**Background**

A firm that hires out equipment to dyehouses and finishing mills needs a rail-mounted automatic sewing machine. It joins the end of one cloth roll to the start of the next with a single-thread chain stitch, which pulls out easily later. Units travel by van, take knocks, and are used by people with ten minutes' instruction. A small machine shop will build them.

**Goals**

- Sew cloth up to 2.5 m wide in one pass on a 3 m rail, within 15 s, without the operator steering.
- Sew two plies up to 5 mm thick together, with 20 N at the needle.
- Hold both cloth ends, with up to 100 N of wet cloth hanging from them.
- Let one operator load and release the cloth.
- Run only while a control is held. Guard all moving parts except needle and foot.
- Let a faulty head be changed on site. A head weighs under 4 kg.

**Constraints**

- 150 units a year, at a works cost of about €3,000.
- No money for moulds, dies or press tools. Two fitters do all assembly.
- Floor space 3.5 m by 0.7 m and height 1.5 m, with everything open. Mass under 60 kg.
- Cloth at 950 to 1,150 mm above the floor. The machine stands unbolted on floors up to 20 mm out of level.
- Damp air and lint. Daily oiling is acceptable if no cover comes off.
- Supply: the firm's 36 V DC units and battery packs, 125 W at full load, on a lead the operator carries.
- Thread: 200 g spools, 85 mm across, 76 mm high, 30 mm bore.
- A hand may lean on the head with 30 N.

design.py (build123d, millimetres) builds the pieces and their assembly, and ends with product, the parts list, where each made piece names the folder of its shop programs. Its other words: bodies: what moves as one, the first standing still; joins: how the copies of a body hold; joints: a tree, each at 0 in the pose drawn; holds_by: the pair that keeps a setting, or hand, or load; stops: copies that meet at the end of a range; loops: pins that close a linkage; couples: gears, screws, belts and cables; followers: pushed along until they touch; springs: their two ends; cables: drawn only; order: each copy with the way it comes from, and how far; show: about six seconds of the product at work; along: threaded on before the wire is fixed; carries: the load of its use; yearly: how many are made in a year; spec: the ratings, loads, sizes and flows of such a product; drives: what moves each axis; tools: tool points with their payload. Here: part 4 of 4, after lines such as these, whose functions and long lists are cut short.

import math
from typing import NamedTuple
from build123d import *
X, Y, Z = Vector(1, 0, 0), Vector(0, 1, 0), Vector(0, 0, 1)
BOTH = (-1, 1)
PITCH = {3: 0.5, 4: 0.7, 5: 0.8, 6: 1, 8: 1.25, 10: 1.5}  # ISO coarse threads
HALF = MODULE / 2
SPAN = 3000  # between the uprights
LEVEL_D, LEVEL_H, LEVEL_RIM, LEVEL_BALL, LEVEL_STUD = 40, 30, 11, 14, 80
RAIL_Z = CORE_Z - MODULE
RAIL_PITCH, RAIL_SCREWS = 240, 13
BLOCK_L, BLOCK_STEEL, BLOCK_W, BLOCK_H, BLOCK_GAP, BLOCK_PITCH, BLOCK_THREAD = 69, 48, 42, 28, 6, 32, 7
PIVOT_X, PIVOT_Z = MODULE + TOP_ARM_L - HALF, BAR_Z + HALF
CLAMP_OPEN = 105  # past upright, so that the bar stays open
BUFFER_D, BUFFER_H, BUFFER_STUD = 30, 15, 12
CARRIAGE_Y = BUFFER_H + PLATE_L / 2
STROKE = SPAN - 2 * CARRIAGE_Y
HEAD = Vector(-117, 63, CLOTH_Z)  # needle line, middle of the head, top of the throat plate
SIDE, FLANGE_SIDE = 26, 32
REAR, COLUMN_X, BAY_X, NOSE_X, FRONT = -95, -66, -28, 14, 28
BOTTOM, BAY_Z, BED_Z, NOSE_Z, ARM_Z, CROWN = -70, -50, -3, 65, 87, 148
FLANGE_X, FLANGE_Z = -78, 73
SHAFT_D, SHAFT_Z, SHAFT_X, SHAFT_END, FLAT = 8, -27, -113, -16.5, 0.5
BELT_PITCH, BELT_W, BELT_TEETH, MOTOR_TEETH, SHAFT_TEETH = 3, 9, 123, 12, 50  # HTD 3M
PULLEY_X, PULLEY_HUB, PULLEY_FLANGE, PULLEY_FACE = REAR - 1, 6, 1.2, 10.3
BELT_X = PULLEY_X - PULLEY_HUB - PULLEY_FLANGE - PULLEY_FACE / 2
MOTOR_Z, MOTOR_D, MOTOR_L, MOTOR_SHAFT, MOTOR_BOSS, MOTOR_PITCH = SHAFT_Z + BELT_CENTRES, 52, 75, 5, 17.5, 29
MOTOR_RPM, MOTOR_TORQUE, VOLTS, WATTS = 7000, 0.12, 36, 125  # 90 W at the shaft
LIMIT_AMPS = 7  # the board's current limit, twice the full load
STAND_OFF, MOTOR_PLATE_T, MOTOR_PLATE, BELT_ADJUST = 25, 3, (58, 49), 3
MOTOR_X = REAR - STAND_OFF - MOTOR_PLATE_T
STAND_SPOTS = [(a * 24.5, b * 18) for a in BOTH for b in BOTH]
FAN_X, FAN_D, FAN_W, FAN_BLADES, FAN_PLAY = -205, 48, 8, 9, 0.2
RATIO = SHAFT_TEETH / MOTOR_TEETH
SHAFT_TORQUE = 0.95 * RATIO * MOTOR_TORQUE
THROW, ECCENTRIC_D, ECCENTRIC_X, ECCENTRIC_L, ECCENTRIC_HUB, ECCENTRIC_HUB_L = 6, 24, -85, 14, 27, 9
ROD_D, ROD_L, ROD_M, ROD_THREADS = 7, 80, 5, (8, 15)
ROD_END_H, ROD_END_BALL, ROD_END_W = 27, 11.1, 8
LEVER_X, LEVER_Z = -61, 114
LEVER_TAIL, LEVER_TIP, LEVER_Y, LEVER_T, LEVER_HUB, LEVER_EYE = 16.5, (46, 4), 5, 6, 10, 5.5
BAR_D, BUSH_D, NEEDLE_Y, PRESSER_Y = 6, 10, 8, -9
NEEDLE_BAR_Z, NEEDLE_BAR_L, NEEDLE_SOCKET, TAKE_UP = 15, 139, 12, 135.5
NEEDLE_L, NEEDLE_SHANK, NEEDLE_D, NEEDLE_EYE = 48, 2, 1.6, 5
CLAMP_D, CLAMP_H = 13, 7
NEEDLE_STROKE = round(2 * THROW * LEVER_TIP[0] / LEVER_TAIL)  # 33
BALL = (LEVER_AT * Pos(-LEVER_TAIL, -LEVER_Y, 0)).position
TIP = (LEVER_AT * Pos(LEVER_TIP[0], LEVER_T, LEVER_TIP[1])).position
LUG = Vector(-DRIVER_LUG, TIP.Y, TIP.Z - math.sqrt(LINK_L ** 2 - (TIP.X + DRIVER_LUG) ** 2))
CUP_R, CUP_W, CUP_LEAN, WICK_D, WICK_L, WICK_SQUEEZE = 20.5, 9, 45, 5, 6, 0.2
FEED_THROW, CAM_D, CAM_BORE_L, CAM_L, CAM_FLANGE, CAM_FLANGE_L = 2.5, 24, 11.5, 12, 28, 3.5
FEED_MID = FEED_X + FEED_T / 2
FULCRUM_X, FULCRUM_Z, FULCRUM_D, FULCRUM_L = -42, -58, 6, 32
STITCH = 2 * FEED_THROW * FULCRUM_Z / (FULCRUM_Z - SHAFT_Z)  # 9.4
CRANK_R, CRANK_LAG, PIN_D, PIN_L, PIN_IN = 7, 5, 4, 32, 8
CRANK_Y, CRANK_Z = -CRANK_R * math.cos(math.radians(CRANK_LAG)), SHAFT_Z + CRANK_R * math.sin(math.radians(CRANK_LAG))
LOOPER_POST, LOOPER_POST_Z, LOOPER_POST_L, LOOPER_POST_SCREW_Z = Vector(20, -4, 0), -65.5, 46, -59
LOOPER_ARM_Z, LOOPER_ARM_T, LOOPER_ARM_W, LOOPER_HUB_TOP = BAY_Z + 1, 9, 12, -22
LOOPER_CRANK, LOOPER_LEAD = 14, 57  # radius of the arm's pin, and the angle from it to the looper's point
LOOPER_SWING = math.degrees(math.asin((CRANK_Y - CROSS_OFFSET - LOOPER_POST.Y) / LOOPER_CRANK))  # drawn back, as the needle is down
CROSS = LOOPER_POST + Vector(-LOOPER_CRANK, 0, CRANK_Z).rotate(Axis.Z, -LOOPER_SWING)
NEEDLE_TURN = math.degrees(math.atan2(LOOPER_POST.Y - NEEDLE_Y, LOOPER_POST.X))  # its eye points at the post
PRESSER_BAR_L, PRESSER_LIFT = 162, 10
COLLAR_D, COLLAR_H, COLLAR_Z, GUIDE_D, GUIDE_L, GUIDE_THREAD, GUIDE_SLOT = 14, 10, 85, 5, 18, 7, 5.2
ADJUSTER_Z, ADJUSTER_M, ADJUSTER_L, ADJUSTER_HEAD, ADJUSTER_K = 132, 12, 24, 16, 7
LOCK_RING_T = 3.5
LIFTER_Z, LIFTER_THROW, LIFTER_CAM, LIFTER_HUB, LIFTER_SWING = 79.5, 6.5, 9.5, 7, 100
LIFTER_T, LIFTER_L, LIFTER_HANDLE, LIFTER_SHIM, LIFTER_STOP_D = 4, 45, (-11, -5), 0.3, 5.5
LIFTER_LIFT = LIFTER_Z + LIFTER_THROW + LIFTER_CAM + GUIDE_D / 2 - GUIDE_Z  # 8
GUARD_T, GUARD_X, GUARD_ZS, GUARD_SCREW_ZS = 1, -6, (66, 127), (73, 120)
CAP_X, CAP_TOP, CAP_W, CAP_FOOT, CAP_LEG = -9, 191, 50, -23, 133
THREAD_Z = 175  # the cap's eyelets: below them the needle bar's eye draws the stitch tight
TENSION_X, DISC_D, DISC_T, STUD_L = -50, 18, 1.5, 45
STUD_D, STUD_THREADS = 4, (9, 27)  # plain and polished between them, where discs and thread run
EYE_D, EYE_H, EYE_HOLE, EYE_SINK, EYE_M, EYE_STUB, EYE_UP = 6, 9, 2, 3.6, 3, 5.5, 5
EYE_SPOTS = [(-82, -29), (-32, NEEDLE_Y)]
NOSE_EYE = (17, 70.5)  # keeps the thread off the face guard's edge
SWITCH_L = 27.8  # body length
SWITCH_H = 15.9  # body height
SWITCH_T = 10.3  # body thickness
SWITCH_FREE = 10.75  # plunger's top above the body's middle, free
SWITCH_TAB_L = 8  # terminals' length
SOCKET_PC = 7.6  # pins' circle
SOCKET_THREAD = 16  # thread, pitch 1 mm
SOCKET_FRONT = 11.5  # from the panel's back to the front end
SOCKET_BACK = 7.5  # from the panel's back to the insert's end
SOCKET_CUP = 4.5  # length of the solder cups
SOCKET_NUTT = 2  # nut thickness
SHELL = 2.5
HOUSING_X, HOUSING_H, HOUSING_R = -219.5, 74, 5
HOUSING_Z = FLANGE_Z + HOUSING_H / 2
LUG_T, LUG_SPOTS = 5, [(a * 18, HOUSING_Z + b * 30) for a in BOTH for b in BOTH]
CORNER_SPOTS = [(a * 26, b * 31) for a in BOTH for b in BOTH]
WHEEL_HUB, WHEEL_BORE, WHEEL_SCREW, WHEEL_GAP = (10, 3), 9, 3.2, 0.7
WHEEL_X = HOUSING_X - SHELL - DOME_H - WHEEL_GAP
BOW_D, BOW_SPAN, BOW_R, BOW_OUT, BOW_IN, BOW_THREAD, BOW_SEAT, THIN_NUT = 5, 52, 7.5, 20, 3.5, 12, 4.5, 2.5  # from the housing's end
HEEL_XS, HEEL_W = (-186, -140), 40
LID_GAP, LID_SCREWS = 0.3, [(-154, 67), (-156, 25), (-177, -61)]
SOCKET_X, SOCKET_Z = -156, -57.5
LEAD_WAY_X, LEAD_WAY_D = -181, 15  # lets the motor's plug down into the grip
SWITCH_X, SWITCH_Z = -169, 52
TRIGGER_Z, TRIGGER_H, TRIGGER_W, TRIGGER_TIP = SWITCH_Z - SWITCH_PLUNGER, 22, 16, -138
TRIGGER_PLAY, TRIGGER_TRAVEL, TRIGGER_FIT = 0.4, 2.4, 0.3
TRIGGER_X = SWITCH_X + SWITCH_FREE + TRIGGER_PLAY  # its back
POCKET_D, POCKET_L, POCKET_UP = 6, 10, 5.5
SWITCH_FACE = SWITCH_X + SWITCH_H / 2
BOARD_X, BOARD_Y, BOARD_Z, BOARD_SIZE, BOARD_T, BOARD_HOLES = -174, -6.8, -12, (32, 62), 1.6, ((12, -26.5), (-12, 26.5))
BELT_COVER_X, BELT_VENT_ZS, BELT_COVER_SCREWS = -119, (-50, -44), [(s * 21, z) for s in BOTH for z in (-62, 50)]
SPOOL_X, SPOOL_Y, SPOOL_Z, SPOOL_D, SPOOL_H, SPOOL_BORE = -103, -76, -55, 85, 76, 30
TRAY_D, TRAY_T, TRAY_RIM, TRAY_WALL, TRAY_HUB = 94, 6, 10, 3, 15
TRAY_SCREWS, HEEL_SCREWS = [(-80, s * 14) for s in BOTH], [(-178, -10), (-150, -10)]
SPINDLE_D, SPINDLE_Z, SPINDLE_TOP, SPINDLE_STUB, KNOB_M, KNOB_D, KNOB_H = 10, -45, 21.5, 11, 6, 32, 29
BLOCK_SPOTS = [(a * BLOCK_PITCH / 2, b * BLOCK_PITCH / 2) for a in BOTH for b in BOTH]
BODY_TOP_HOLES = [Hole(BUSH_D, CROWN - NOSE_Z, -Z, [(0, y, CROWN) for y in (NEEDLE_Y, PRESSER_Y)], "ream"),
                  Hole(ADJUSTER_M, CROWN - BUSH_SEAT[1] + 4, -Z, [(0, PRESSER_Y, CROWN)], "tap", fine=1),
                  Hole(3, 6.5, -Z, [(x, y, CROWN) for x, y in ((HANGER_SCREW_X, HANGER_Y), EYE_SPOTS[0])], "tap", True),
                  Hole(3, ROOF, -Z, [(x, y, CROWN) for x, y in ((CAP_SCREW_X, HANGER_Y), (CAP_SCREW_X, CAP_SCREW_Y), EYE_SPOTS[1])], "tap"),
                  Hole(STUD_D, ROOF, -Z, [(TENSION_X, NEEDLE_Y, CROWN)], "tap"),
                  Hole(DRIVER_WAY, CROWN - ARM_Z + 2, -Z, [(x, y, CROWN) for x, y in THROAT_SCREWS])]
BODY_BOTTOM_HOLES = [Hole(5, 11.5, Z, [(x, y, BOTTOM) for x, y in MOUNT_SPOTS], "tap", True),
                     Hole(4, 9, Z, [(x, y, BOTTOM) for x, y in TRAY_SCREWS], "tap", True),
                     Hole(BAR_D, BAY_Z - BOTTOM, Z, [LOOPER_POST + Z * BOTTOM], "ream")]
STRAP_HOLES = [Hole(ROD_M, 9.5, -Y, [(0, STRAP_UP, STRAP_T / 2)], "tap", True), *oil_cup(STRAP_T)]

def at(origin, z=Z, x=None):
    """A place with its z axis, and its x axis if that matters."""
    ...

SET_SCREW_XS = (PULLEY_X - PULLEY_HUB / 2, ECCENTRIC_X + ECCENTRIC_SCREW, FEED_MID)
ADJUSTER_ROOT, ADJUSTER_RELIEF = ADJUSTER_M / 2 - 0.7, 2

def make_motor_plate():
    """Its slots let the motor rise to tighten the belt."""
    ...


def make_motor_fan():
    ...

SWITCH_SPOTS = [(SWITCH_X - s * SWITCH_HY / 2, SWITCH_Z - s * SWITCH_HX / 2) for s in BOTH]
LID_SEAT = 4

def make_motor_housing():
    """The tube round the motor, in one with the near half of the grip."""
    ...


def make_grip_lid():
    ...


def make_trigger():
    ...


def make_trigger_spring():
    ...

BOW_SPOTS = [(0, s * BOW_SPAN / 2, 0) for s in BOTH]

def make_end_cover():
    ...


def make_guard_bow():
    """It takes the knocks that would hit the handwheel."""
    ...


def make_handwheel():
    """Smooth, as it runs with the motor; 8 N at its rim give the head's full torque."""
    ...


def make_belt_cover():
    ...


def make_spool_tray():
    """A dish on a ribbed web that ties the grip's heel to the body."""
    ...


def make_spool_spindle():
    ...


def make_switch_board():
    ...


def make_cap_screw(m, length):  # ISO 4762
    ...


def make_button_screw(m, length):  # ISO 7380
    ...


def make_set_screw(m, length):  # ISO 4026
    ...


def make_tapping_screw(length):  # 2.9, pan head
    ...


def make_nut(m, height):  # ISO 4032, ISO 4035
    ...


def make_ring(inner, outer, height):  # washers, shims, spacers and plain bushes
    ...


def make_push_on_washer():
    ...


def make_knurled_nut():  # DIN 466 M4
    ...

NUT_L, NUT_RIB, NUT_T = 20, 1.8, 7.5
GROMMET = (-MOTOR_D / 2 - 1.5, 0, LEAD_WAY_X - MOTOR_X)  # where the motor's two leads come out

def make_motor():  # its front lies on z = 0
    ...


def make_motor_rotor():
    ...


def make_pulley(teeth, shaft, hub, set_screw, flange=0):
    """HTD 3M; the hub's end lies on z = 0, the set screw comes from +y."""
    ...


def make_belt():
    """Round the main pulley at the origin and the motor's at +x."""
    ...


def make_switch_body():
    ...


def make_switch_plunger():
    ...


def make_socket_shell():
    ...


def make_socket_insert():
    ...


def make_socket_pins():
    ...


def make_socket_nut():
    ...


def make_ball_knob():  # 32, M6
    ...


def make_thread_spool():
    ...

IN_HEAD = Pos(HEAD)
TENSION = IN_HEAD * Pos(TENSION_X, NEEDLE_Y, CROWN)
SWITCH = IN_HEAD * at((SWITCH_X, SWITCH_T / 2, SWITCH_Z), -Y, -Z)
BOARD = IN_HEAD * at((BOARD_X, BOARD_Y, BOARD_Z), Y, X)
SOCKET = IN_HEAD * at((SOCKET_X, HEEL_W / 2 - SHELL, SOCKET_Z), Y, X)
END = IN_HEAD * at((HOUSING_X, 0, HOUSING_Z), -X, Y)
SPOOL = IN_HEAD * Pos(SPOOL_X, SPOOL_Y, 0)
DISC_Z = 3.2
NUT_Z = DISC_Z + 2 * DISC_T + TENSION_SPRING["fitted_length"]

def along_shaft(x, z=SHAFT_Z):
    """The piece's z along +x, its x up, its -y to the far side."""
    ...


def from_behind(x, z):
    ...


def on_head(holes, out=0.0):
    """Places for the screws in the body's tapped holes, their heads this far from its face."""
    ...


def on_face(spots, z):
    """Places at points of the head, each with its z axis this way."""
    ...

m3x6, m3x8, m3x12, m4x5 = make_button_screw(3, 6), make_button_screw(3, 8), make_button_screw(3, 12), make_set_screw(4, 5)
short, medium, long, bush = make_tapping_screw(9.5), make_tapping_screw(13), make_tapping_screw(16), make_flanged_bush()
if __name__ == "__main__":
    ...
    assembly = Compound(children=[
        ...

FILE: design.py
        *[TENSION * at((0, 0, NUT_Z + 9.2), way) * make_knurled_nut() for way in (-Z, Z)],  # Tension nut

        along_shaft(MOTOR_X, MOTOR_Z) * make_motor(),  # Motor-1
        along_shaft(MOTOR_X, MOTOR_Z) * make_motor_rotor(),  # Motor rotor-1
        along_shaft(FAN_X - FAN_W, MOTOR_Z) * make_motor_fan(),  # Motor fan-1
        along_shaft(FAN_X - FAN_W - 0.3, MOTOR_Z) * make_push_on_washer(),  # Fan retainer-1
        from_behind(PULLEY_X, MOTOR_Z) * make_pulley(MOTOR_TEETH, MOTOR_SHAFT, 13, 3, 15),  # Motor pulley-1
        IN_HEAD * at((SET_SCREW_XS[0], MOTOR_SHAFT / 2 - FLAT + 4, MOTOR_Z), Y) * make_set_screw(3, 4),  # Pulley set screw-1
        along_shaft(BELT_X) * make_belt(),  # Belt-1
        IN_HEAD * at((MOTOR_X, 0, MOTOR_Z), X, Y) * make_motor_plate(),  # Motor plate-1
        *[place * make_button_screw(4, 8) for place in on_face([(REAR - STAND_OFF, s * MOTOR_PITCH / 2, MOTOR_Z) for s in BOTH], X)],  # Motor screw

        *[place * make_ring(4.3, 8, STAND_OFF) for place in on_face([(REAR, y, MOTOR_Z + z) for y, z in STAND_SPOTS], -X)],  # Motor spacer
        *[place * make_cap_screw(4, 35) for place in on_face([(MOTOR_X, y, MOTOR_Z + z) for y, z in STAND_SPOTS], -X)],  # Spacer screw
        IN_HEAD * make_belt_cover(),  # Belt cover-1
        *[place * m3x12 for place in on_face([(REAR - 6, y, z) for y, z in BELT_COVER_SCREWS], -X)],  # Belt cover screw
        IN_HEAD * make_motor_housing(),  # Motor housing-1
        *[place * make_button_screw(4, 12) for place in on_face([(REAR - LUG_T, y, z) for y, z in LUG_SPOTS], -X)],  # Housing screw
        END * make_end_cover(),  # End cover-1
        END * make_guard_bow(),  # Guard bow-1
        *[END * Pos(p) * Pos(0, 0, z) * make_nut(BOW_D, THIN_NUT) for z in (BOW_SEAT, -THIN_NUT) for p in BOW_SPOTS],  # Bow nut
        *[place * short for place in on_face([(HOUSING_X - SHELL, y, HOUSING_Z + z) for y, z in CORNER_SPOTS], -X)],  # End cover screw
        from_behind(WHEEL_X, MOTOR_Z) * make_handwheel(),  # Handwheel-1
        IN_HEAD * at((WHEEL_X - WHEEL_SCREW, MOTOR_SHAFT / 2 - FLAT + 12, MOTOR_Z), Y) * make_set_screw(4, 12),  # Handwheel set screw-1
        IN_HEAD * make_grip_lid(),  # Grip lid-1
        *[place * medium for place in on_face([(x, LID_SEAT, z) for x, z in LID_SCREWS], Y)],  # Lid screw
        SWITCH * make_switch_body(),  # Switch-1
        SWITCH * make_switch_plunger(),  # Switch plunger-1
        *[place * long for place in on_face([(x, SWITCH_T / 2, z) for x, z in SWITCH_SPOTS], Y)],  # Switch screw
        IN_HEAD * Pos(TRIGGER_X, 0, TRIGGER_Z) * make_trigger(),  # Trigger-1
        IN_HEAD * at((SWITCH_FACE, 0, TRIGGER_Z + POCKET_UP), X) * make_trigger_spring(),  # Trigger spring-1
        BOARD * make_switch_board(),  # Switch board-1
        *[BOARD * Pos(u, v, BOARD_T) * make_tapping_screw(8) for u, v in BOARD_HOLES],  # Board screw
        SOCKET * make_socket_shell(),  # Supply socket-1
        SOCKET * make_socket_insert(),  # Socket insert-1
        SOCKET * make_socket_pins(),  # Socket pins-1
        SOCKET * Pos(0, 0, SHELL - 2) * make_socket_nut(),  # Socket nut-1
        IN_HEAD * make_spool_tray(),  # Spool tray-1
        *[place * make_button_screw(4, 12) for place in on_head(BODY_BOTTOM_HOLES[1:2], TRAY_T)],  # Tray screw
        *[place * medium for place in on_face([(x, y, BOTTOM - TRAY_T) for x, y in HEEL_SCREWS], -Z)],  # Heel screw
        SPOOL * Pos(0, 0, SPINDLE_Z) * make_spool_spindle(),  # Spool spindle-1
        SPOOL * at((0, 0, SPINDLE_Z - TRAY_HUB), -Z) * make_cap_screw(5, 25),  # Spindle screw-1
        SPOOL * Pos(0, 0, SPOOL_Z) * make_thread_spool(),  # Thread spool-1
        SPOOL * Pos(0, 0, SPINDLE_TOP) * make_ball_knob(),  # Spool knob-1
    ])


# ---------------------------------------------------------------- The product
def copies(name, first=1, last=None):
    """Copies 1 to first, or first to last."""
    return [f"{name}-{k}" for k in (range(1, first + 1) if last is None else range(first, last + 1))]


def one(*names):
    return [f"{name}-1" for name in names]


def spot(x, y, z):
    """A point of the head in the product's frame."""
    return [round(v, 3) for v in HEAD + Vector(x, y, z)]


def thread(male, d, start, end, pitch=None):
    return {"male": male, "d": d, "pitch": pitch or PITCH[d], "from": list(start), "to": list(end)}


def made(name, material, finish, **more):
    return {name: {"folder": name.lower().replace(" ", "_"), "material": material, "finish": finish, **more}}


def bought(what, material, finish, grams, *threads, **more):
    return {"bought": what, "material": material, "finish": finish, "grams": grams, **({"threads": list(threads)} if threads else {}), **more}


def slot_nut(m):
    return bought(f"T-slot nut for profile, slot 10, M{m}, slide-in, steel", "mild steel", "zinc steel", 17, thread(False, m, (0, 0, NUT_RIB), (0, 0, -NUT_T)))


def sintered(size, grams):
    return bought(size, "sintered bronze SINT-A50, oil-soaked", "bronze", grams)


def dowel(d, length, grams):
    return bought(f"hardened dowel pin {d} m6 x {length}, steel, ISO 8734", "bearing steel", "ground steel", grams)


def put(names, way, travel):
    return {"put": [names] if isinstance(names, str) else names, "from": list(way), "travel": travel}


def along(names, *moves):
    return {"put": [names] if isinstance(names, str) else names, "path": [list(m) for m in moves]}


def group(name, first, *steps):
    return {"group": name, "steps": [{"put": [first] if isinstance(first, str) else first}, *steps]}


PROFILE, ALUMINIUM, STAINLESS, BRONZE, BAR_STEEL = "aluminium 6063-T6", "aluminium 6061-T6", "stainless steel 304", "phosphor bronze", "steel C45"
TURNED_STEEL, CASE_STEEL = "free-cutting steel 11SMnPb30", "case-hardening steel 16MnCr5"
SILVER, BLACK, RED = "aluminium", "#1c1d1f plastic", "#a3231f paint"
RAIL_UNIT = "profile rail and carriage 20, low, 2930 long, 10.3 kN"
MOTOR_UNIT = "brushed DC motor 52 x 75, 36 V 90 W, 7000 rpm, two shaft ends, flying leads"
FOOT_UNIT, BUFFER_UNIT = "levelling foot M10 x 80, base 40, 300 kg", "rubber buffer with stud 30 x 15, M8 x 12, 40 kg"
ROD_END_UNIT, SWITCH_UNIT = "female rod end M5, right-hand, bore 5, 5.3 kN", "snap-action microswitch V3, plunger, 16 A 250 V, tabs 4.8"
SOCKET_UNIT = "GX aviation connector, 16 mm panel socket, 2 pins, 125 V, 7 A"
STANDARD = {
    "ISO7380 M10x20": ["Core screw"], "ISO7380 M10x25": ["Knuckle screw"], "ISO7380 M8x16": ["Bracket screw"], "ISO4762 M8x65": ["Jaw bolt"],
    "ISO4762 M8x25": ["Fork screw"], "ISO10642 M8x20": ["Hinge screw"], "ISO4032 M10": ["Levelling nut"], "ISO4762 M5x18": ["Rail screw"], "ISO7380 M5x18": ["Block screw"],
    "ISO7380 M5x20": ["Head screw"], "ISO4762 M5x16": ["Shelf screw", "Rod end screw"], "ISO4762 M5x25": ["Spindle screw"], "ISO4035 M5": ["Rod nut", "Bow nut"], "ISO7089 M5": ["Rod end washer"],
    "ISO7380 M3x6": ["Side cover screw", "Keeper screw", "Needle screw", "Looper cover screw", "Knife screw", "Nose screw", "Top screw"],
    "ISO7380 M3x8": ["Looper screw", "Hanger screw", "Flank screw"], "ISO7380 M3x10": ["Hanger and cap screw"], "ISO7380 M3x12": ["Belt cover screw"],
    "ISO10642 M3x8": ["Throat plate screw", "Dog screw"], "ISO4762 M3x6": ["Lifter stop screw"], "DIN137 M5": ["Lifter wave washer"],
    "ISO4026 M4x5": ["Shaft set screw", "Post set screw"], "ISO4026 M4x12": ["Handwheel set screw"], "ISO4026 M3x6": ["Foot set screw"], "ISO4026 M3x4": ["Pulley set screw"],
    "ISO7380 M4x8": ["Motor screw"], "ISO7380 M4x12": ["Housing screw", "Tray screw"], "ISO4762 M4x35": ["Spacer screw"], "ISO4032 M4": ["Stud nut"],
    "TAPPING 2.9x8": ["Board screw"], "TAPPING 2.9x9.5": ["End cover screw", "Bar guard screw"], "TAPPING 2.9x13": ["Lid screw", "Heel screw"], "TAPPING 2.9x16": ["Switch screw"],
    "DIN6799 6": ["Shaft clip", "Pivot clip"], "DIN6799 4": ["Looper clip"],
    "BEARING 608": ["Rear bearing outer ring", "Rear bearing inner ring"], "BEARING 698": ["Front bearing outer ring", "Front bearing inner ring"],
}
BRIGHT = ("Bracket screw", "Block screw", "Top screw", "Hanger screw", "Hanger and cap screw", "Nose screw", "Flank screw", "Knife screw", "Needle screw", "Throat plate screw", "Looper cover screw")
PIECES = {
    **{k: v for name in ("Foot beam", "Upright", "Lower tie", "Rail beam", "Top arm", "Clamp arm", "Clamp bar", "Lower jaw", "Jaw spacer") for k, v in made(name, PROFILE, SILVER).items()},
    **made("Clamp pad", "rubber EPDM", "black rubber"),
    **made("Foot bracket", "mild steel S235", "black paint"),
    **made("Hinge fork", ALUMINIUM, "#6b6866 anodised"), **made("Hinge knuckle", ALUMINIUM, "#6b6866 anodised"), **made("Hinge sleeve", "brass C360", "brass"),
    **made("Carriage plate", ALUMINIUM, "black anodised"), **made("Head shelf", ALUMINIUM, "black anodised"),
    **made("Head body", ALUMINIUM, RED), **made("Side cover", "aluminium 5052-H32", RED), **made("Motor plate", "aluminium 5052-H32", SILVER),
    **made("Main shaft", "alloy steel 42CrMo4", "ground steel"), **made("Looper post", BAR_STEEL, "ground steel"),
    **made("Needle bar", BAR_STEEL, "ground steel"), **made("Presser bar", BAR_STEEL, "ground steel"),
    **made("Needle eccentric", CASE_STEEL, "ground steel"), **made("Feed cam", "alloy steel 42CrMo4", "ground steel"), **made("Lever pivot", CASE_STEEL, "blackened steel"),
    **made("Eccentric strap", BRONZE, "bronze"), **made("Needle link", BRONZE, "bronze"), **made("Feed bar", BRONZE, "bronze"),
    **made("Looper arm", BRONZE, "bronze"), **made("Cross block", BRONZE, "bronze"),
    **made("Connecting rod", "steel C45", "blackened steel", threads=[thread(True, ROD_M, (0, 0, 0), (0, 0, -ROD_THREADS[0])), thread(True, ROD_M, (0, 0, ROD_L), (0, 0, ROD_L + ROD_THREADS[1]))]),
    **made("Needle lever", "steel C45", "blackened steel"), **made("Bar driver", "steel C45", "blackened steel"),
    **made("Needle clamp", TURNED_STEEL, "nickel"), **made("Presser collar", TURNED_STEEL, "blackened steel"), **made("Presser foot", "steel C45", "nickel"),
    **made("Presser screw", "brass C360", "nickel", threads=[thread(True, ADJUSTER_M, (0, 0, 0), (0, 0, ADJUSTER_L - ADJUSTER_RELIEF), 1)]),
    **made("Lock ring", "brass C360", "nickel", threads=[thread(False, ADJUSTER_M, (0, 0, 0), (0, 0, LOCK_RING_T), 1)]),
    **made("Feed dog", CASE_STEEL, "blackened steel"), **made("Looper", "tool steel O1", "polished steel"), **made("Chain knife", "tool steel O1", "ground steel"),
    **made("Presser spring", "spring steel", "steel"), **made("Tension spring", STAINLESS, "stainless steel"), **made("Trigger spring", STAINLESS, "stainless steel"),
    **made("Presser bush", "brass C360", "nickel"), **made("Presser lifter", STAINLESS, "stainless steel"),
    **made("Tension stud", STAINLESS, "polished stainless steel",
           threads=[thread(True, STUD_D, (0, 0, 0), (0, 0, STUD_THREADS[0])), thread(True, STUD_D, (0, 0, STUD_L - STUD_THREADS[1]), (0, 0, STUD_L))]),
    **made("Throat plate", STAINLESS, "stainless steel"), **made("Looper cover", STAINLESS, "stainless steel"), **made("Face guard", STAINLESS, "stainless steel"),
    **made("Bar cap", STAINLESS, "polished stainless steel"), **made("Hanger", STAINLESS, "polished stainless steel"), **made("Guard bow", STAINLESS, "stainless steel"),
    **made("Tension disc", "stainless steel 303", "polished stainless steel"),
    **made("Thread eye", "stainless steel 303", "polished stainless steel", threads=[thread(True, EYE_M, (0, 0, 0), (0, 0, -EYE_STUB))]),
    **{k: v for name in ("Motor housing", "Grip lid", "End cover", "Belt cover", "Spool tray", "Motor fan", "Bar guard") for k, v in made(name, "PA12", BLACK).items()},
    **made("Trigger", "acetal (POM)", BLACK),
    **made("Handwheel", ALUMINIUM, "#e2d8d4 anodised"), **made("Spool spindle", ALUMINIUM, SILVER), **made("Switch board", "FR4", "green"),

    **{name: {"bought": size, **({"finish": "zinc steel"} if name in BRIGHT else {})} for size, names in STANDARD.items() for name in names},
    "Tension nut": {"bought": "DIN466 M4", "finish": "brass"},
    "Bracket nut": slot_nut(8), "Jaw nut": slot_nut(8), "Buffer nut": slot_nut(8), "Fork nut": slot_nut(8), "Rail nut": slot_nut(5),
    "End cap": bought("end cap for profile 45 x 90", "PA6", BLACK, 14),
    "Jaw cap": bought("end cap for quarter-round profile 45 x 45, grey", "PA6", "#a9afba plastic", 6),
    "Bar end cap": bought("end cap for quarter-round profile 45 x 45, black", "PA6", "#3a3a3c plastic", 6),
    "Levelling stud": bought(FOOT_UNIT, "zinc steel", "zinc steel", 64, thread(True, 10, (0, 0, LEVEL_H), (0, 0, LEVEL_H + LEVEL_STUD))),
    "Levelling base": bought(FOOT_UNIT, "PA6", BLACK, 16),
    "Buffer stud": bought(BUFFER_UNIT, "zinc steel", "zinc steel", 16, thread(True, 8, (0, 0, 0), (0, 0, -BUFFER_STUD))),
    "Buffer": bought(BUFFER_UNIT, "rubber", "black rubber", 11),
    "Guide rail": bought(RAIL_UNIT, "bearing steel", "ground steel", 6090),
    "Guide block": bought(RAIL_UNIT, "bearing steel", "ground steel", 240, *[thread(False, 5, (u, v, BLOCK_H), (u, v, BLOCK_H - BLOCK_THREAD)) for u, v in BLOCK_SPOTS]),
    "Rail plug": bought("hole cap for profile rail 20", "aluminium", "ground steel", 0.4),
    "Bar bush": sintered("flanged sintered bush 6 x 10 x 10, flange 14 x 2", 4.3), "Lever bush": sintered("sintered bronze bush 8 x 12 x 12", 5),
    "Thrust shim": bought("shim ring 6 x 12 x 1, steel", "steel", "steel", 0.7), "Looper shim": bought("shim ring 3 x 6 x 0.3, steel", "steel", "steel", 0.05),
    "Keeper washer": bought("large washer ISO 7093 M3", "steel", "zinc steel", 0.35), "Pulley shim": bought("shim ring 8 x 12 x 1, steel", "steel", "steel", 0.5),
    "Crank pin": dowel(PIN_D, PIN_L, 3.1), "Looper pin": dowel(PIN_D, PIN_L, 3.1), "Fulcrum pin": dowel(FULCRUM_D, FULCRUM_L, 6.2),
    "Fork shim": bought("shim ring 6 x 12 x 0.2, steel", "steel", "steel", 0.13),
    "Fan retainer": bought("push-on retaining washer for a 5 shaft, outside 11.5", "spring steel", "blackened steel", 0.2, flexible=True),
    "Link screw": bought("shoulder screw 5 x 6, M4, 12.9", "alloy steel 12.9", "blackened steel", 3.4, thread(True, 4, (0, 0, 0), (0, 0, -8))),
    "Lifter screw": bought("shoulder screw 5 x 6, M4, 12.9", "alloy steel 12.9", "blackened steel", 3.4, thread(True, 4, (0, 0, 0), (0, 0, -8))),
    "Lifter shim": bought("shim ring 5 x 10 x 0.3, steel", "steel", "steel", 0.14), "Flank shim": bought("shim ring 3 x 6 x 1, steel", "steel", "steel", 0.16),
    "Collar screw": bought("slotted headless screw with shank ISO 2342 M5 x 18", "steel", "blackened steel", 2.6, thread(True, GUIDE_D, (0, 0, 0), (0, 0, GUIDE_THREAD))),
    "Driver set screw": bought("set screw with dog point ISO 4028 M4 x 6", "alloy steel 45H", "blackened steel", 0.35, thread(True, 4, (0, 0, 0), (0, 0, -3.5))),
    "Oil wick": bought("felt oil wick 5 x 6", "felt", "#d9cfae fabric", 0.05),
    "Eyelet": bought("ceramic thread eyelet, flanged, 4 x 3, bore 2", "alumina ceramic", "#e9d9d6 plastic", 0.15),
    "Friction washer": bought("fibre friction washer 14 x 40 x 1", "phenolic laminate", "#4a403a plastic", 1.5),
    "Rod end": bought(ROD_END_UNIT, "zinc steel", "zinc steel", 12, thread(False, 5, (0, 0, -ROD_END_H), (0, 0, 11 - ROD_END_H))),
    "Rod end ball": bought(ROD_END_UNIT, "bearing steel", "chrome", 3.8),
    "Needle": bought("sewing machine needle, size 160, shank 2, 48 long, hardened", "tool steel", "chrome", 0.8),
    "Motor": bought(MOTOR_UNIT, "steel", "zinc steel", 430, *[thread(False, 4, (0, s * MOTOR_PITCH / 2, 0), (0, s * MOTOR_PITCH / 2, -6)) for s in BOTH]),
    "Motor rotor": bought(MOTOR_UNIT, "steel", "steel", 240),
    "Motor spacer": bought("aluminium round spacer M4 x 25, plain, outside 8", "aluminium", SILVER, 2.4),
    "Main pulley": bought("timing pulley HTD 3M, 50 teeth, 9 mm belt, bore 8", "aluminium 6061", SILVER, 48, thread(False, 4, (0, 4, PULLEY_HUB / 2), (0, 9, PULLEY_HUB / 2))),
    "Motor pulley": bought("timing pulley HTD 3M, 12 teeth, 9 mm belt, bore 5", "aluminium 6061", SILVER, 4.5, thread(False, 3, (0, 2.5, PULLEY_HUB / 2), (0, 6.5, PULLEY_HUB / 2))),
    "Belt": bought(f"timing belt round-tooth 3 mm, 9 wide, endless, {BELT_TEETH * BELT_PITCH} long, {BELT_TEETH} teeth", "rubber", "black rubber", 7.3, flexible=True),
    "Switch": bought(SWITCH_UNIT, "pbt", "black plastic", 6.1), "Switch plunger": bought(SWITCH_UNIT, "pbt", "red plastic", 0.1),
    "Supply socket": bought(SOCKET_UNIT, "zinc alloy, nickel plated", "nickel", 9.6, thread(True, SOCKET_THREAD, (0, 0, 0), (0, 0, SOCKET_FRONT), 1)),
    "Socket insert": bought(SOCKET_UNIT, "phenolic", "black plastic", 1.2), "Socket pins": bought(SOCKET_UNIT, "brass, silver plated", "brass", 0.91),
    "Socket nut": bought(SOCKET_UNIT, "brass, nickel plated", "nickel", 1.4, thread(False, SOCKET_THREAD, (0, 0, 2), (0, 0, 2 + SOCKET_NUTT), 1)),
    "Spool knob": bought("ball knob 32 mm, M6, black", "phenolic plastic", "polished black plastic", 23, thread(False, KNOB_M, (0, 0, 0), (0, 0, 12))),
    "Thread spool": bought("spool of polyester sewing thread, 200 g", "polyester", "#c3c7cc fabric", 215, prop=True),
}
PIECES["Head body"]["threads"] = [thread(False, h.d, p, Vector(p) + h.way * h.depth, h.pitch) for h in BODY_TOP_HOLES if h.kind == "tap" for p in h.spots]
PIECES["Eccentric strap"]["threads"] = [thread(False, h.d, p, Vector(p) + h.way * h.depth) for h in STRAP_HOLES if h.kind == "tap" for p in h.spots]

BODIES = {
    "frame": one("Rail beam"),
    "clamp": [*one("Clamp bar"), "Clamp pad-2", *copies("Clamp arm", 2), *copies("Core screw", 13, 14), *copies("Bar end cap", 2), *copies("Hinge knuckle", 2), *copies("Knuckle screw", 2)],
    "carriage": [*one("Guide block", "Carriage plate", "Head shelf", "Head body", "Side cover", "Rear bearing outer ring", "Front bearing outer ring", "Lever pivot", "Pivot clip",
                      "Throat plate", "Looper cover", "Presser spring", "Presser screw", "Lock ring", "Face guard", "Bar cap", "Top screw", "Hanger", "Hanger screw", "Hanger and cap screw",
                      "Presser bush", "Flank shim", "Flank screw", "Lifter stop screw", "Lifter shim", "Lifter wave washer", "Lifter screw", "Bar guard", "Bar guard screw",
                      "Tension stud", "Stud nut", "Tension spring", "Fulcrum pin", "Fork shim", "Looper post", "Thrust shim", "Looper clip", "Post set screw",
                      "Motor", "Belt", "Motor plate", "Belt cover", "Motor housing", "End cover", "Trigger spring", "Grip lid", "Switch", "Switch board",
                      "Supply socket", "Socket insert", "Socket pins", "Socket nut", "Guard bow", "Spool tray", "Spool spindle", "Spindle screw", "Thread spool", "Spool knob"),
                 *[copy for name, count in {"Block screw": 4, "Shelf screw": 3, "Head screw": 4, "Side cover screw": 8, "Bar bush": 2, "Keeper washer": 2, "Keeper screw": 2,
                                            "Throat plate screw": 4, "Looper cover screw": 2, "Nose screw": 2, "Eyelet": 2, "Thread eye": 3, "Tension disc": 2, "Tension nut": 2,
                                            "Motor screw": 2, "Motor spacer": 4, "Spacer screw": 4, "Belt cover screw": 4, "Housing screw": 4, "End cover screw": 4, "Lid screw": 3,
                                            "Bow nut": 4, "Switch screw": 2, "Board screw": 2, "Tray screw": 2, "Heel screw": 2}.items() for copy in copies(name, count)]],
    "rotor": one("Motor rotor", "Motor fan", "Fan retainer", "Motor pulley", "Pulley set screw", "Handwheel", "Handwheel set screw"),
    "shaft": [*one("Main shaft", "Rear bearing inner ring", "Front bearing inner ring", "Shaft clip", "Pulley shim", "Main pulley", "Needle eccentric", "Feed cam", "Crank pin"), *copies("Shaft set screw", 3)],
    "rod": one("Eccentric strap", "Connecting rod", "Rod nut", "Rod end", "Oil wick"),
    "lever": one("Needle lever", "Lever bush", "Rod end ball", "Rod end washer", "Rod end screw", "Link screw"),
    "link": one("Needle link"),
    "needle bar": [*one("Needle bar", "Bar driver", "Driver set screw", "Needle clamp", "Needle screw", "Needle"), "Link screw-2"],
    "feed bar": [*one("Feed bar", "Feed dog"), *copies("Dog screw", 2), "Oil wick-2"],
    "looper": [*one("Looper arm", "Looper pin", "Looper"), *copies("Looper shim", 2), *copies("Looper screw", 2)],
    "cross block": one("Cross block"),
    "presser bar": [*one("Presser bar", "Presser foot", "Foot set screw", "Chain knife", "Presser collar", "Collar screw"), *copies("Knife screw", 2)],
    "lifter": one("Presser lifter"),
    "trigger": one("Trigger"),
    "plunger": one("Switch plunger"),
}
LOOPER_OUT = (-X).rotate(Axis.Z, -LOOPER_SWING - LOOPER_LEAD)
WICK_OUT = Y.rotate(Axis.X, CUP_LEAN)

STAND_STEPS = [
    {"put": copies("Foot beam", 2)},
    *[step for k in (1, 2) for step in (group(f"upright {k}", f"Upright-{k}", put(copies("Core screw", 2 * k - 1, 2 * k), -Z, 25)), put(f"@upright {k}", X, 390))],
    put([f"Bracket nut-{k}" for k in (2, 5)], -X, 70), put([f"Bracket nut-{k}" for k in (1, 6)], -X, 70),
    put([f"Bracket nut-{k}" for k in (3, 8)], X, 70), put([f"Bracket nut-{k}" for k in (4, 7)], X, 70),
    put(copies("End cap", 2), -X, 20), put(copies("End cap", 3, 4), X, 20),
    put(copies("Foot bracket", 2), Y, 20), put(copies("Bracket screw", 4), Y, 20), put(copies("Foot bracket", 3, 4), -Y, 20), put(copies("Bracket screw", 5, 8), -Y, 20),
    *[step for k in range(1, 5) for step in (group(f"foot {k}", [f"Levelling stud-{k}", f"Levelling base-{k}"], put(f"Levelling nut-{k}", Z, 75)), put(f"@foot {k}", -Z, 65))],
    put(copies("Levelling nut", 5, 8), Z, 60),
    group("tie", "Lower tie-1", put("Core screw-5", -Y, 25), put("Core screw-6", Y, 25)), put("@tie", Z, 760),
    put(copies("Buffer nut", 2), Z, 90), put(["Buffer stud-1", "Buffer-1"], Y, 20), put(["Buffer stud-2", "Buffer-2"], -Y, 20),
]
RAIL_STEPS = [
    group("rail module", "Rail beam-1",
          *[step for k, way in ((1, -Y), (2, Y)) for step in (group(f"top arm {k}", f"Top arm-{k}", put(f"Core screw-{10 + k}", -X, 25)), put(f"@top arm {k}", way, 50))],
          put(copies("Core screw", 7, 8), -Y, 25), put(copies("Core screw", 9, 10), Y, 25),
          put(copies("Rail nut", RAIL_SCREWS), Y, SPAN), put(["Guide rail-1", "Guide block-1"], -X, 20),
          *[{**put(copies(name, RAIL_SCREWS), -X, 30), "aside": {"Guide block-1": [0, RAIL_PITCH / 2, 0]}} for name in ("Rail screw", "Rail plug")],
          group("jaw", "Lower jaw-1", put(copies("Jaw nut", 6), Y, SPAN), put("Clamp pad-1", Y, SPAN), put("Jaw cap-1", -Y, 20), put("Jaw cap-2", Y, 20)),
          put("Jaw spacer-1", Z, 50), put("@jaw", Z, 50), put(copies("Jaw bolt", 6), X, 90),
          put(copies("Fork nut", 2), X, 50), put(copies("Fork nut", 3, 4), X, 30), put(copies("Hinge fork", 2), Z, 20), put(copies("Fork screw", 4), Z, 70)),
    put("@rail module", Z, 110), put(copies("End cap", 5, 6), Z, 20),
    group("cloth clamp", "Clamp bar-1", put("Clamp pad-2", Y, SPAN),
          *[step for k, way in ((1, -Y), (2, Y)) for step in (
              group(f"clamp arm {k}", f"Clamp arm-{k}", put(f"Core screw-{12 + k}", -X, 25), put(f"Hinge knuckle-{k}", X, 10), put(f"Knuckle screw-{k}", X, 80), put(f"Hinge sleeve-{k}", Y, 40),
                    put(f"Friction washer-{k}", -Y, 10), put(f"Friction washer-{k + 2}", Y, 10)),
              put(f"@clamp arm {k}", way, 50), put(f"Bar end cap-{k}", way, 20))]),
    put("@cloth clamp", Z, 60), put(copies("Hinge screw", 2), -Y, 25), put(copies("Hinge screw", 3, 4), Y, 25),
    group("carriage", "Carriage plate-1", put("Head shelf-1", -X, 10), put(copies("Shelf screw", 3), X, 25)), put("@carriage", -X, 60), put(copies("Block screw", 4), -X, 25),
]
HEAD_STEPS = [
    along(one("Bar bush", "Presser bush"), -15 * Z, 40 * X), put("Bar bush-2", Z, 15), put("Fork shim-1", -Z, 25), put("Fulcrum pin-1", -X, 85),
    put(one("Front bearing outer ring", "Front bearing inner ring"), -X, 70), put("Lever pivot-1", -Y, 45),
    group("needle drive", "Eccentric strap-1", put("Oil wick-1", WICK_OUT, 10), put("Connecting rod-1", Z, 15), put("Rod nut-1", Z, 20), put(one("Rod end", "Rod end ball"), Z, 15), put("Rod end washer-1", Y, 10),
          put("Needle lever-1", Y, 15), put("Rod end screw-1", -Y, 20), put("Lever bush-1", Y, 20), put("Needle eccentric-1", X, 20)),
    put("@needle drive", Y, 55), along("Pivot clip-1", 10 * X, 30 * Y),
    group("feed", "Feed cam-1", put("Crank pin-1", X, 15), put("Feed bar-1", -X, 20), put("Oil wick-2", WICK_OUT, 10), put("Feed dog-1", Z, 10), put(copies("Dog screw", 2), Z, 15)),
    along("@feed", 20 * Z, 65 * X),
    group("main shaft", "Main shaft-1", put("Shaft clip-1", -Z, 15), put(one("Rear bearing outer ring", "Rear bearing inner ring"), -X, 30)), put("@main shaft", -X, 85),
    put(copies("Keeper washer", 2), -X, 10), put(copies("Keeper screw", 2), -X, 15), put("Pulley shim-1", -X, 25), put("Main pulley-1", -X, 25), put(copies("Shaft set screw", 3), Y, 35),
    group("looper", "Looper arm-1", put("Looper pin-1", Z, 15), put("Cross block-1", Z, 20), put(copies("Looper shim", 2), LOOPER_OUT, 5), put("Looper-1", LOOPER_OUT, 10),
          put(copies("Looper screw", 2), LOOPER_OUT, 15)), put("Thrust shim-1", Z, 10), put("@looper", X, 45),
    group("looper post", "Looper post-1", put("Looper clip-1", -X, 12)), put("@looper post", Z, 50), put("Post set screw-1", X, 15),
    along("Throat plate-1", 12 * Z, 95 * X), put(copies("Throat plate screw", 4), Z, CROWN + 10),
    group("presser foot", "Presser foot-1", put("Chain knife-1", -Y, 10), put(copies("Knife screw", 2), -Y, 10)), put("@presser foot", X, 45),
    put("Presser collar-1", Y, 50), put("Presser spring-1", Y, 50), put("Presser bar-1", Z, 150), put("Foot set screw-1", X, 30), put("Collar screw-1", X, 20),
    group("presser screw", "Presser screw-1", put("Lock ring-1", -Z, 25)), put("@presser screw", Z, 45),
    put("Bar driver-1", Y, 35), put("Needle clamp-1", X, 40), group("needle", "Needle bar-1", put("Needle-1", -Z, 20)), put("@needle", Z, 175),
    put("Needle screw-1", X, 30), put("Driver set screw-1", Y, 25), put("Needle link-1", Y, 25), put(copies("Link screw", 2), Y, 30),
    put("Side cover-1", Y, 20), put(copies("Side cover screw", 8), Y, 15), put("Looper cover-1", X, 75), put("Looper cover screw-1", -Y, 15), put("Looper cover screw-2", Y, 15),
    put("Flank shim-1", -Y, 10), put("Face guard-1", X, 30), put("Flank screw-1", -Y, 15), put("Lifter stop screw-1", X, 15),
    *[put(copy, X, 20) for copy in one("Lifter shim", "Presser lifter", "Lifter wave washer", "Lifter screw")],
    group("cap", "Bar cap-1", put("Bar guard-1", Y, 30), put("Bar guard screw-1", X, 15), put("Eyelet-1", -X, 10), put("Eyelet-2", X, 10)), put("@cap", Z, 40),
    put(copies("Nose screw", 2), X, 15), put("Hanger-1", Z, 20), put(one("Top screw", "Hanger screw", "Hanger and cap screw"), Z, 50),
    put(copies("Thread eye", 2), Z, 15), put("Thread eye-3", X, 15), put("Tension stud-1", Z, 15),
    *[put(copy, Z, 50) for copy in ("Stud nut-1", "Tension disc-1", "Tension disc-2", "Tension spring-1", "Tension nut-1", "Tension nut-2")],
    group("motor", one("Motor", "Motor rotor"), put("Motor plate-1", X, 35), put(copies("Motor screw", 2), X, 15), put("Motor pulley-1", X, 25), put("Pulley set screw-1", Y, 15),
          along("Belt-1", 25 * Z, 30 * X)),
    put(copies("Motor spacer", 4), -X, 10), put("@motor", -X, 35), put(copies("Spacer screw", 4), -X, 130),
    put("Belt cover-1", -X, 30), put(copies("Belt cover screw", 4), -X, 35),
    group("housing", "Motor housing-1", group("trigger", "Trigger-1", put("Trigger spring-1", -X, 25)), put("@trigger", Y, 45),
          put(one("Switch", "Switch plunger"), Y, 45), put(copies("Switch screw", 2), Y, 45), put("Switch board-1", Y, 45), put(copies("Board screw", 2), Y, 45)),
    # With the housing 25 short of home, the motor's plug is fed down the lead way from the open end. All three plugs go in before the lid.
    put("@housing", -X, 130), put(copies("Housing screw", 4), -X, 140),
    group("lid", "Grip lid-1", put(one("Supply socket", "Socket insert", "Socket pins"), -Y, 35), put("Socket nut-1", Y, 15)), put("@lid", Y, 40), put(copies("Lid screw", 3), Y, 40),
    put("Motor fan-1", -X, 35), put("Fan retainer-1", -X, 25),
    group("end cover", "End cover-1", put("Handwheel-1", -X, 10),
          group("bow", "Guard bow-1", put(copies("Bow nut", 2), X, 15)), put("@bow", -X, 25), put(copies("Bow nut", 3, 4), X, 10)),
    put("@end cover", -X, 25), put(copies("End cover screw", 4), -X, 15), put("Handwheel set screw-1", Y, 25),
    group("tray", "Spool tray-1", put("Spool spindle-1", Z, 15), put("Spindle screw-1", -Z, 45)), along("@tray", -20 * Y, -130 * Z), put([*copies("Tray screw", 2), *copies("Heel screw", 2)], -Z, 20),
    put("Thread spool-1", Z, 220), put("Spool knob-1", Z, 20),
]

# Its lead belongs to the supply and goes along with the operator, who walks beside the head; no lead of the station crosses a joint.
# Hold-to-run switch: 16 A, on J3, by two 1 mm2 leads soldered to its tabs and sleeved. Its contact lies in the plus of motor and driver, so letting go cuts both.
# Its common tab leads to motor and driver. Let go, it joins them to the idle tab, and so through R1 (6.8 ohm, 5 W, wirewound) to the motor's minus, which brakes the motor.
# The idle tab's lead is soldered to the board, so that J3's middle way stays empty.
# Motor: 36 V 90 W, 3.5 A, on J2, by its own two 1 mm2 leads. U1 chops Q1 in its minus to hold it to 7 A at the start and in a jam; D1 takes the freewheel current.
# The plugs are JST VH and bear 10 A: 4 ways for the supply, 2 for the motor, 3 for the switch. Only the outer ways are used, so a plug on a wrong header closes no circuit.
# The head has no holding brake, encoder or sensor, and its fan turns with the motor.
PLUG_PITCH, PLUG_RISE = 3.96, 4.5
PLUGS = {"J1": ((1.5 * PLUG_PITCH, 17), 4), "J2": ((-11, -17), 2), "J3": ((-2, -17), 3)}  # side entry: pin 1 on the board, and the number of ways


def cable(d, finish, *points):
    """Points are (place in the head, direction), with their body if that is not the carriage."""
    return {"d": d, "finish": finish, "through": [[body[0] if body else "carriage", spot(*p), list(way)] for p, way, *body in points]}


def into(plug_name, pin):
    """The last points of a lead: over the board's end, and through its plug to the first pad (pin 0) or the last (pin 1)."""
    (u, v), ways = PLUGS[plug_name]
    side = math.copysign(1, v)
    x, y = BOARD_X + u - side * pin * (ways - 1) * PLUG_PITCH, BOARD_Y + BOARD_T
    return [((x, y + PLUG_RISE, BOARD_Z - side * BOARD_SIZE[1] / 2), side * Z), ((x, y + 1, BOARD_Z - v), (0, -0.4, side))]


GROMMET_Z, SOCKET_CUP_Y = MOTOR_Z + GROMMET[0], HEEL_W / 2 - SHELL - SOCKET_BACK - SOCKET_CUP
EYE_Z, SEWING = CROWN + EYE_UP, "needle bar"
LONG_GROOVE, CLAMP_EYE_Y = X.rotate(Axis.Z, NEEDLE_TURN), NEEDLE_Y + (CLAMP_D + BAR_D) / 4
CABLES = [
    *[cable(1.8, colour, ((SOCKET_X + s * SOCKET_PC / 2, SOCKET_CUP_Y + 1, SOCKET_Z), -Y), ((SOCKET_X + s * SOCKET_PC / 2, SOCKET_CUP_Y - 1, SOCKET_Z), -Y),
            ((SOCKET_X - 7.5 + s, -3.5 - 1.5 * s, SOCKET_Z + 2.5 - 2 * s), (-1, -0.4 * (1 - pin), 1.2 - pin)), *into("J1", pin))
      for pin, (s, colour) in enumerate(((-1, "red plastic"), (1, "black plastic")))],
    *[cable(1.8, colour, ((LEAD_WAY_X, s * 1.5, GROMMET_Z), -Z), ((LEAD_WAY_X, s * 3, FLANGE_Z - 1), (0, 0.25 * s, -1)),
            ((LEAD_WAY_X - 1 + pin, s * 5.5, SWITCH_Z + 6), -Z), ((LEAD_WAY_X - 2 + 2 * pin, s * 5.5, SWITCH_Z - 14), -Z), *into("J2", pin))
      for pin, (s, colour) in enumerate(((-1, "black plastic"), (1, "red plastic")))],
    cable(1.8, "yellow plastic", ((SWITCH_X - SWITCH_H / 2 - SWITCH_TAB_L + 3, 0, SWITCH_Z + 9), -Z), ((SWITCH_X - SWITCH_H / 2 - 3.5, 0, SWITCH_Z - 12), (0.15, 0, -1)), *into("J3", 0)),
    cable(1.8, "yellow plastic", ((SWITCH_X - 1.5, 0, SWITCH_Z - SWITCH_L / 2 - SWITCH_TAB_L + 1), -Z), *into("J3", 1)),
    cable(1.8, "yellow plastic", ((SWITCH_X + 4.5, 0, SWITCH_Z - SWITCH_L / 2 - SWITCH_TAB_L + 1), -Z), ((SWITCH_X + 5, 1, BOARD_Z + 26), -Z),
          ((SWITCH_X + 5, BOARD_Y + BOARD_T + 1, BOARD_Z + 12), (0, -0.4, -1))),  # the brake's, over the board's screw to its own pad
    cable(0.4, "#e8e8e8 fabric", ((SPOOL_X + 19, SPOOL_Y + 38, SPOOL_Z + SPOOL_H - 10), Z), ((EYE_SPOTS[0][0], -FLANGE_SIDE - 3, CROWN), Z), ((*EYE_SPOTS[0], EYE_Z), Y),
          ((EYE_SPOTS[0][0] + 3, EYE_SPOTS[0][1] + 6, EYE_Z), (1, 0.5, 0)), ((TENSION_X - DISC_D / 2 + 1, NEEDLE_Y - 1, CROWN + DISC_Z + DISC_T), (0.2, 1, 0)),
          ((TENSION_X, NEEDLE_Y + DISC_D / 2 - 1, CROWN + DISC_Z + DISC_T), X), ((*EYE_SPOTS[1], EYE_Z), X),
          ((CAP_X - 1, NEEDLE_Y, THREAD_Z), X), ((0, NEEDLE_Y, NEEDLE_BAR_Z + TAKE_UP), X, SEWING), ((NOSE_X + 1, NEEDLE_Y, THREAD_Z), X),
          ((NOSE_X + 5, NEEDLE_Y, THREAD_Z - 6), -Z), ((NOSE_X + GUARD_T + EYE_UP, *NOSE_EYE), -Z), ((0, CLAMP_EYE_Y, NEEDLE_BAR_Z + CLAMP_H), -Z, SEWING),
          ((0, CLAMP_EYE_Y, NEEDLE_BAR_Z), -Z, SEWING), (LONG_GROOVE * 1.05 + Vector(0, NEEDLE_Y, 2), -Z, SEWING),
          (LONG_GROOVE * 0.8 + Vector(0, NEEDLE_Y, NEEDLE_BAR_Z + NEEDLE_SOCKET + NEEDLE_EYE - NEEDLE_L), -Z, SEWING)),
]

product = {
    "name": "Rail sewing station with chain-stitch head",
    "yearly": 150,
    "pieces": PIECES,
    "bodies": BODIES,
    # Screws on moving pieces, the collar's screw and the thread eyes go in with medium threadlocker, which no join names
    # The 698's inner ring slips onto the shaft with retaining compound, so that no press goes through its balls
    "joins": [*[[f"End cap-{k + 1}", f"{name}-{k % 2 + 1}", "press"] for k, name in enumerate(["Foot beam"] * 4 + ["Upright"] * 2)],
              *[[copy, bar, "press"] for cap, bar in (("Jaw cap", "Lower jaw-1"), ("Bar end cap", "Clamp bar-1")) for copy in copies(cap, 2)],
              ["Clamp pad-1", "Lower jaw-1", "press"], ["Clamp pad-2", "Clamp bar-1", "press"],
              *[[copy, "Guide rail-1", "press"] for copy in copies("Rail plug", RAIL_SCREWS)],
              *[[copy, "Head body-1", "press"] for copy in (*copies("Bar bush", 2), *one("Presser bush", "Rear bearing outer ring", "Front bearing outer ring", "Lever pivot", "Fulcrum pin"))],
              ["Rear bearing inner ring-1", "Main shaft-1", "press"], ["Front bearing inner ring-1", "Main shaft-1", "glue"], ["Crank pin-1", "Feed cam-1", "press"],
              ["Looper pin-1", "Looper arm-1", "press"], ["Lever bush-1", "Needle lever-1", "press"], ["Fan retainer-1", "Motor rotor-1", "press"],
              ["Oil wick-1", "Eccentric strap-1", "press"], ["Oil wick-2", "Feed bar-1", "press"], *[[copy, "Bar cap-1", "glue"] for copy in copies("Eyelet", 2)],
              ["Socket insert-1", "Supply socket-1", "crimp"], ["Socket pins-1", "Socket insert-1", "crimp"],
              ["Shaft clip-1", "Main shaft-1", "snap"], ["Pivot clip-1", "Lever pivot-1", "snap"], ["Looper clip-1", "Looper post-1", "snap"]],

    "joints": [
        # The dog draws the carriage along the clamped cloth. It rolls on steadily at 16 m/min, and the 52 of free cloth between pad and needle
        # give 3 each way in shear at every stitch; the hand only brings it back
        {"name": "travel", "type": "slide", "on": "frame", "moves": "carriage", "at": [-BLOCK_H, CARRIAGE_Y, RAIL_Z], "axis": [0, 1, 0], "range": [0, STROKE], "holds_by": "hand"},
        {"name": "cloth clamp", "type": "hinge", "on": "frame", "moves": "clamp", "at": [PIVOT_X, HALF, PIVOT_Z], "axis": [0, 1, 0], "range": [0, CLAMP_OPEN],
         "holds_by": ["Friction washer-1", "Hinge knuckle-1"]},
        {"name": "main shaft", "type": "hinge", "on": "carriage", "moves": "shaft", "at": spot(REAR, 0, SHAFT_Z), "axis": [1, 0, 0]},
        {"name": "motor", "type": "hinge", "on": "carriage", "moves": "rotor", "at": spot(MOTOR_X, 0, MOTOR_Z), "axis": [1, 0, 0]},
        {"name": "strap", "type": "turn-slide", "on": "shaft", "moves": "rod", "at": spot(BALL.X, 0, SHAFT_Z + THROW), "axis": [1, 0, 0]},
        {"name": "needle lever", "type": "hinge", "on": "carriage", "moves": "lever", "at": spot(LEVER_X, LEVER_Y, LEVER_Z), "axis": [0, 1, 0]},
        {"name": "link", "type": "hinge", "on": "lever", "moves": "link", "at": spot(*(TIP + 3 * Y)), "axis": [0, 1, 0]},
        {"name": "needle", "type": "slide", "on": "carriage", "moves": "needle bar", "at": spot(0, NEEDLE_Y, LUG.Z), "axis": [0, 0, 1]},
        {"name": "feed", "type": "hinge", "on": "shaft", "moves": "feed bar", "at": spot(FEED_MID, 0, SHAFT_Z - FEED_THROW), "axis": [1, 0, 0]},
        {"name": "cross block", "type": "turn-slide", "on": "shaft", "moves": "cross block", "at": spot(CROSS.X, CRANK_Y, CRANK_Z), "axis": [1, 0, 0]},
        {"name": "looper", "type": "turn-slide", "on": "cross block", "moves": "looper", "at": spot(*CROSS), "axis": [0, 0, 1]},
        {"name": "presser", "type": "slide", "on": "carriage", "moves": "presser bar", "at": spot(0, PRESSER_Y, COLLAR_Z), "axis": [0, 0, 1], "range": [0, PRESSER_LIFT]},
        {"name": "lifter", "type": "hinge", "on": "carriage", "moves": "lifter", "at": spot(NOSE_X + GUARD_T + LIFTER_T / 2, PRESSER_Y, LIFTER_Z), "axis": [1, 0, 0], "range": [0, LIFTER_SWING],
         "holds_by": ["Lifter wave washer-1", "Presser lifter-1"]},
        {"name": "trigger", "type": "slide", "on": "carriage", "moves": "trigger", "at": spot(TRIGGER_X, 0, TRIGGER_Z), "axis": [-1, 0, 0], "range": [0, TRIGGER_TRAVEL]},
        {"name": "switch", "type": "slide", "on": "carriage", "moves": "plunger", "at": spot(SWITCH_X + SWITCH_FREE, 0, TRIGGER_Z), "axis": [-1, 0, 0], "range": [0, 2.2]},
    ],
    "stops": [{"joint": "travel", "at": 0, "between": ["Carriage plate-1", "Buffer-1"]}, {"joint": "travel", "at": STROKE, "between": ["Carriage plate-1", "Buffer-2"]},
              {"joint": "cloth clamp", "at": 0, "between": ["Clamp pad-2", "Clamp pad-1"]}, {"joint": "cloth clamp", "at": CLAMP_OPEN, "between": ["Hinge knuckle-1", "Hinge fork-1"]},
              {"joint": "presser", "at": 0, "between": ["Presser foot-1", "Throat plate-1"]}, {"joint": "presser", "at": PRESSER_LIFT, "between": ["Collar screw-1", "Head body-1"]},
              *[{"joint": "lifter", "at": turn, "between": ["Presser lifter-1", "Lifter stop screw-1"]} for turn in (0, LIFTER_SWING)],
              *[{"joint": "trigger", "at": end, "between": ["Trigger-1", "Motor housing-1"]} for end in (0, TRIGGER_TRAVEL)]],
    "loops": [{"type": "ball", "between": ["rod", "lever"], "at": spot(*BALL), "axis": [0, 1, 0]},
              {"between": ["link", "needle bar"], "at": spot(*(LUG + 3 * Y)), "axis": [0, 1, 0]},
              {"type": "slot", "between": ["feed bar", "carriage"], "at": spot(FEED_MID, 0, FULCRUM_Z), "axis": [1, 0, 0], "along": [0, 0, 1]},
              *[{"between": ["looper", "carriage"], "at": spot(*(LOOPER_POST + Z * z)), "axis": [0, 0, 1]} for z in (LOOPER_ARM_Z + 4, LOOPER_HUB_TOP - 4)]],
    "couples": [{"follows": "motor", "drive": "main shaft", "between": ["Motor pulley-1", "Main pulley-1"], "belt": "Belt-1"}],
    "followers": [{"joint": "presser", "between": ["Collar screw-1", "Presser lifter-1"], "toward": -1}, {"joint": "presser", "between": ["Presser foot-1", "Feed dog-1"], "toward": -1},
                  {"joint": "switch", "between": ["Switch plunger-1", "Trigger-1"], "toward": -1}],
    "springs": [{"copy": "Presser spring-1", "from": ["presser bar", spot(0, PRESSER_Y, COLLAR_Z + COLLAR_H)], "to": ["carriage", spot(0, PRESSER_Y, ADJUSTER_Z)]},
                {"copy": "Trigger spring-1", "from": ["carriage", spot(SWITCH_FACE, 0, TRIGGER_Z + POCKET_UP)], "to": ["trigger", spot(TRIGGER_X + POCKET_L, 0, TRIGGER_Z + POCKET_UP)]},
                {"copy": "Tension spring-1", "from": ["carriage", spot(TENSION_X, NEEDLE_Y, CROWN + DISC_Z + 2 * DISC_T)], "to": ["carriage", spot(TENSION_X, NEEDLE_Y, CROWN + NUT_Z)]}],
    "drives": [{"joint": "main shaft", "by": ["Motor-1", "Motor rotor-1"], "rated": round(SHAFT_TORQUE, 2), "peak": round(SHAFT_TORQUE * LIMIT_AMPS * VOLTS / WATTS, 2),
                "speed": round(6 * MOTOR_RPM / RATIO), "brake": False}],
    "tools": [{"on": "Carriage plate-1", "at": spot(0, NEEDLE_Y, 0), "payload_kg": 3}],  # the operator's hand on the head
    "carries": [{"on": ["Clamp pad-1"], "newtons": 100}],  # two ends of wet cloth, hanging over the jaw
    "cables": CABLES,
    "order": [*STAND_STEPS, *RAIL_STEPS, group("head", "Head body-1", *HEAD_STEPS), put("@head", Z, 200), put(copies("Head screw", 4), -Z, 25)],
    "show": [{"move": {"cloth clamp": 75}, "seconds": 0.6}, {"move": {"cloth clamp": 0}, "seconds": 0.6}, {"move": {"trigger": TRIGGER_TRAVEL}, "seconds": 0.1},
             {"move": {"main shaft": 4 * 360, "travel": round(4 * STITCH)}, "seconds": 1.1, "steady": True},
             {"move": {"main shaft": 24 * 360, "travel": STROKE - 40}, "seconds": 2, "steady": True}, {"move": {"trigger": 0}, "seconds": 0.1},
             {"move": {"lifter": 65, "presser": LIFTER_LIFT}, "seconds": 0.2}, {"move": {"lifter": LIFTER_SWING}, "seconds": 0.1}, {"move": {"main shaft": 24 * 360 + 180}, "seconds": 0.3},
             {"move": {"cloth clamp": 75, "travel": 0}, "seconds": 1.1}, {"move": {"cloth clamp": 0, "main shaft": 25 * 360}, "seconds": 0.4},
             {"move": {"lifter": 65}, "seconds": 0.1}, {"move": {"lifter": 0, "presser": 0}, "seconds": 0.2}],
    "spec": {"grams": 50700,
             "volts": VOLTS, "watts": WATTS,
             "work": [{"drive": "main shaft", "by": "motor", "out": "needle", "travel": NEEDLE_STROKE, "newtons": 20, "rated": round(1000 * SHAFT_TORQUE)}]},
}
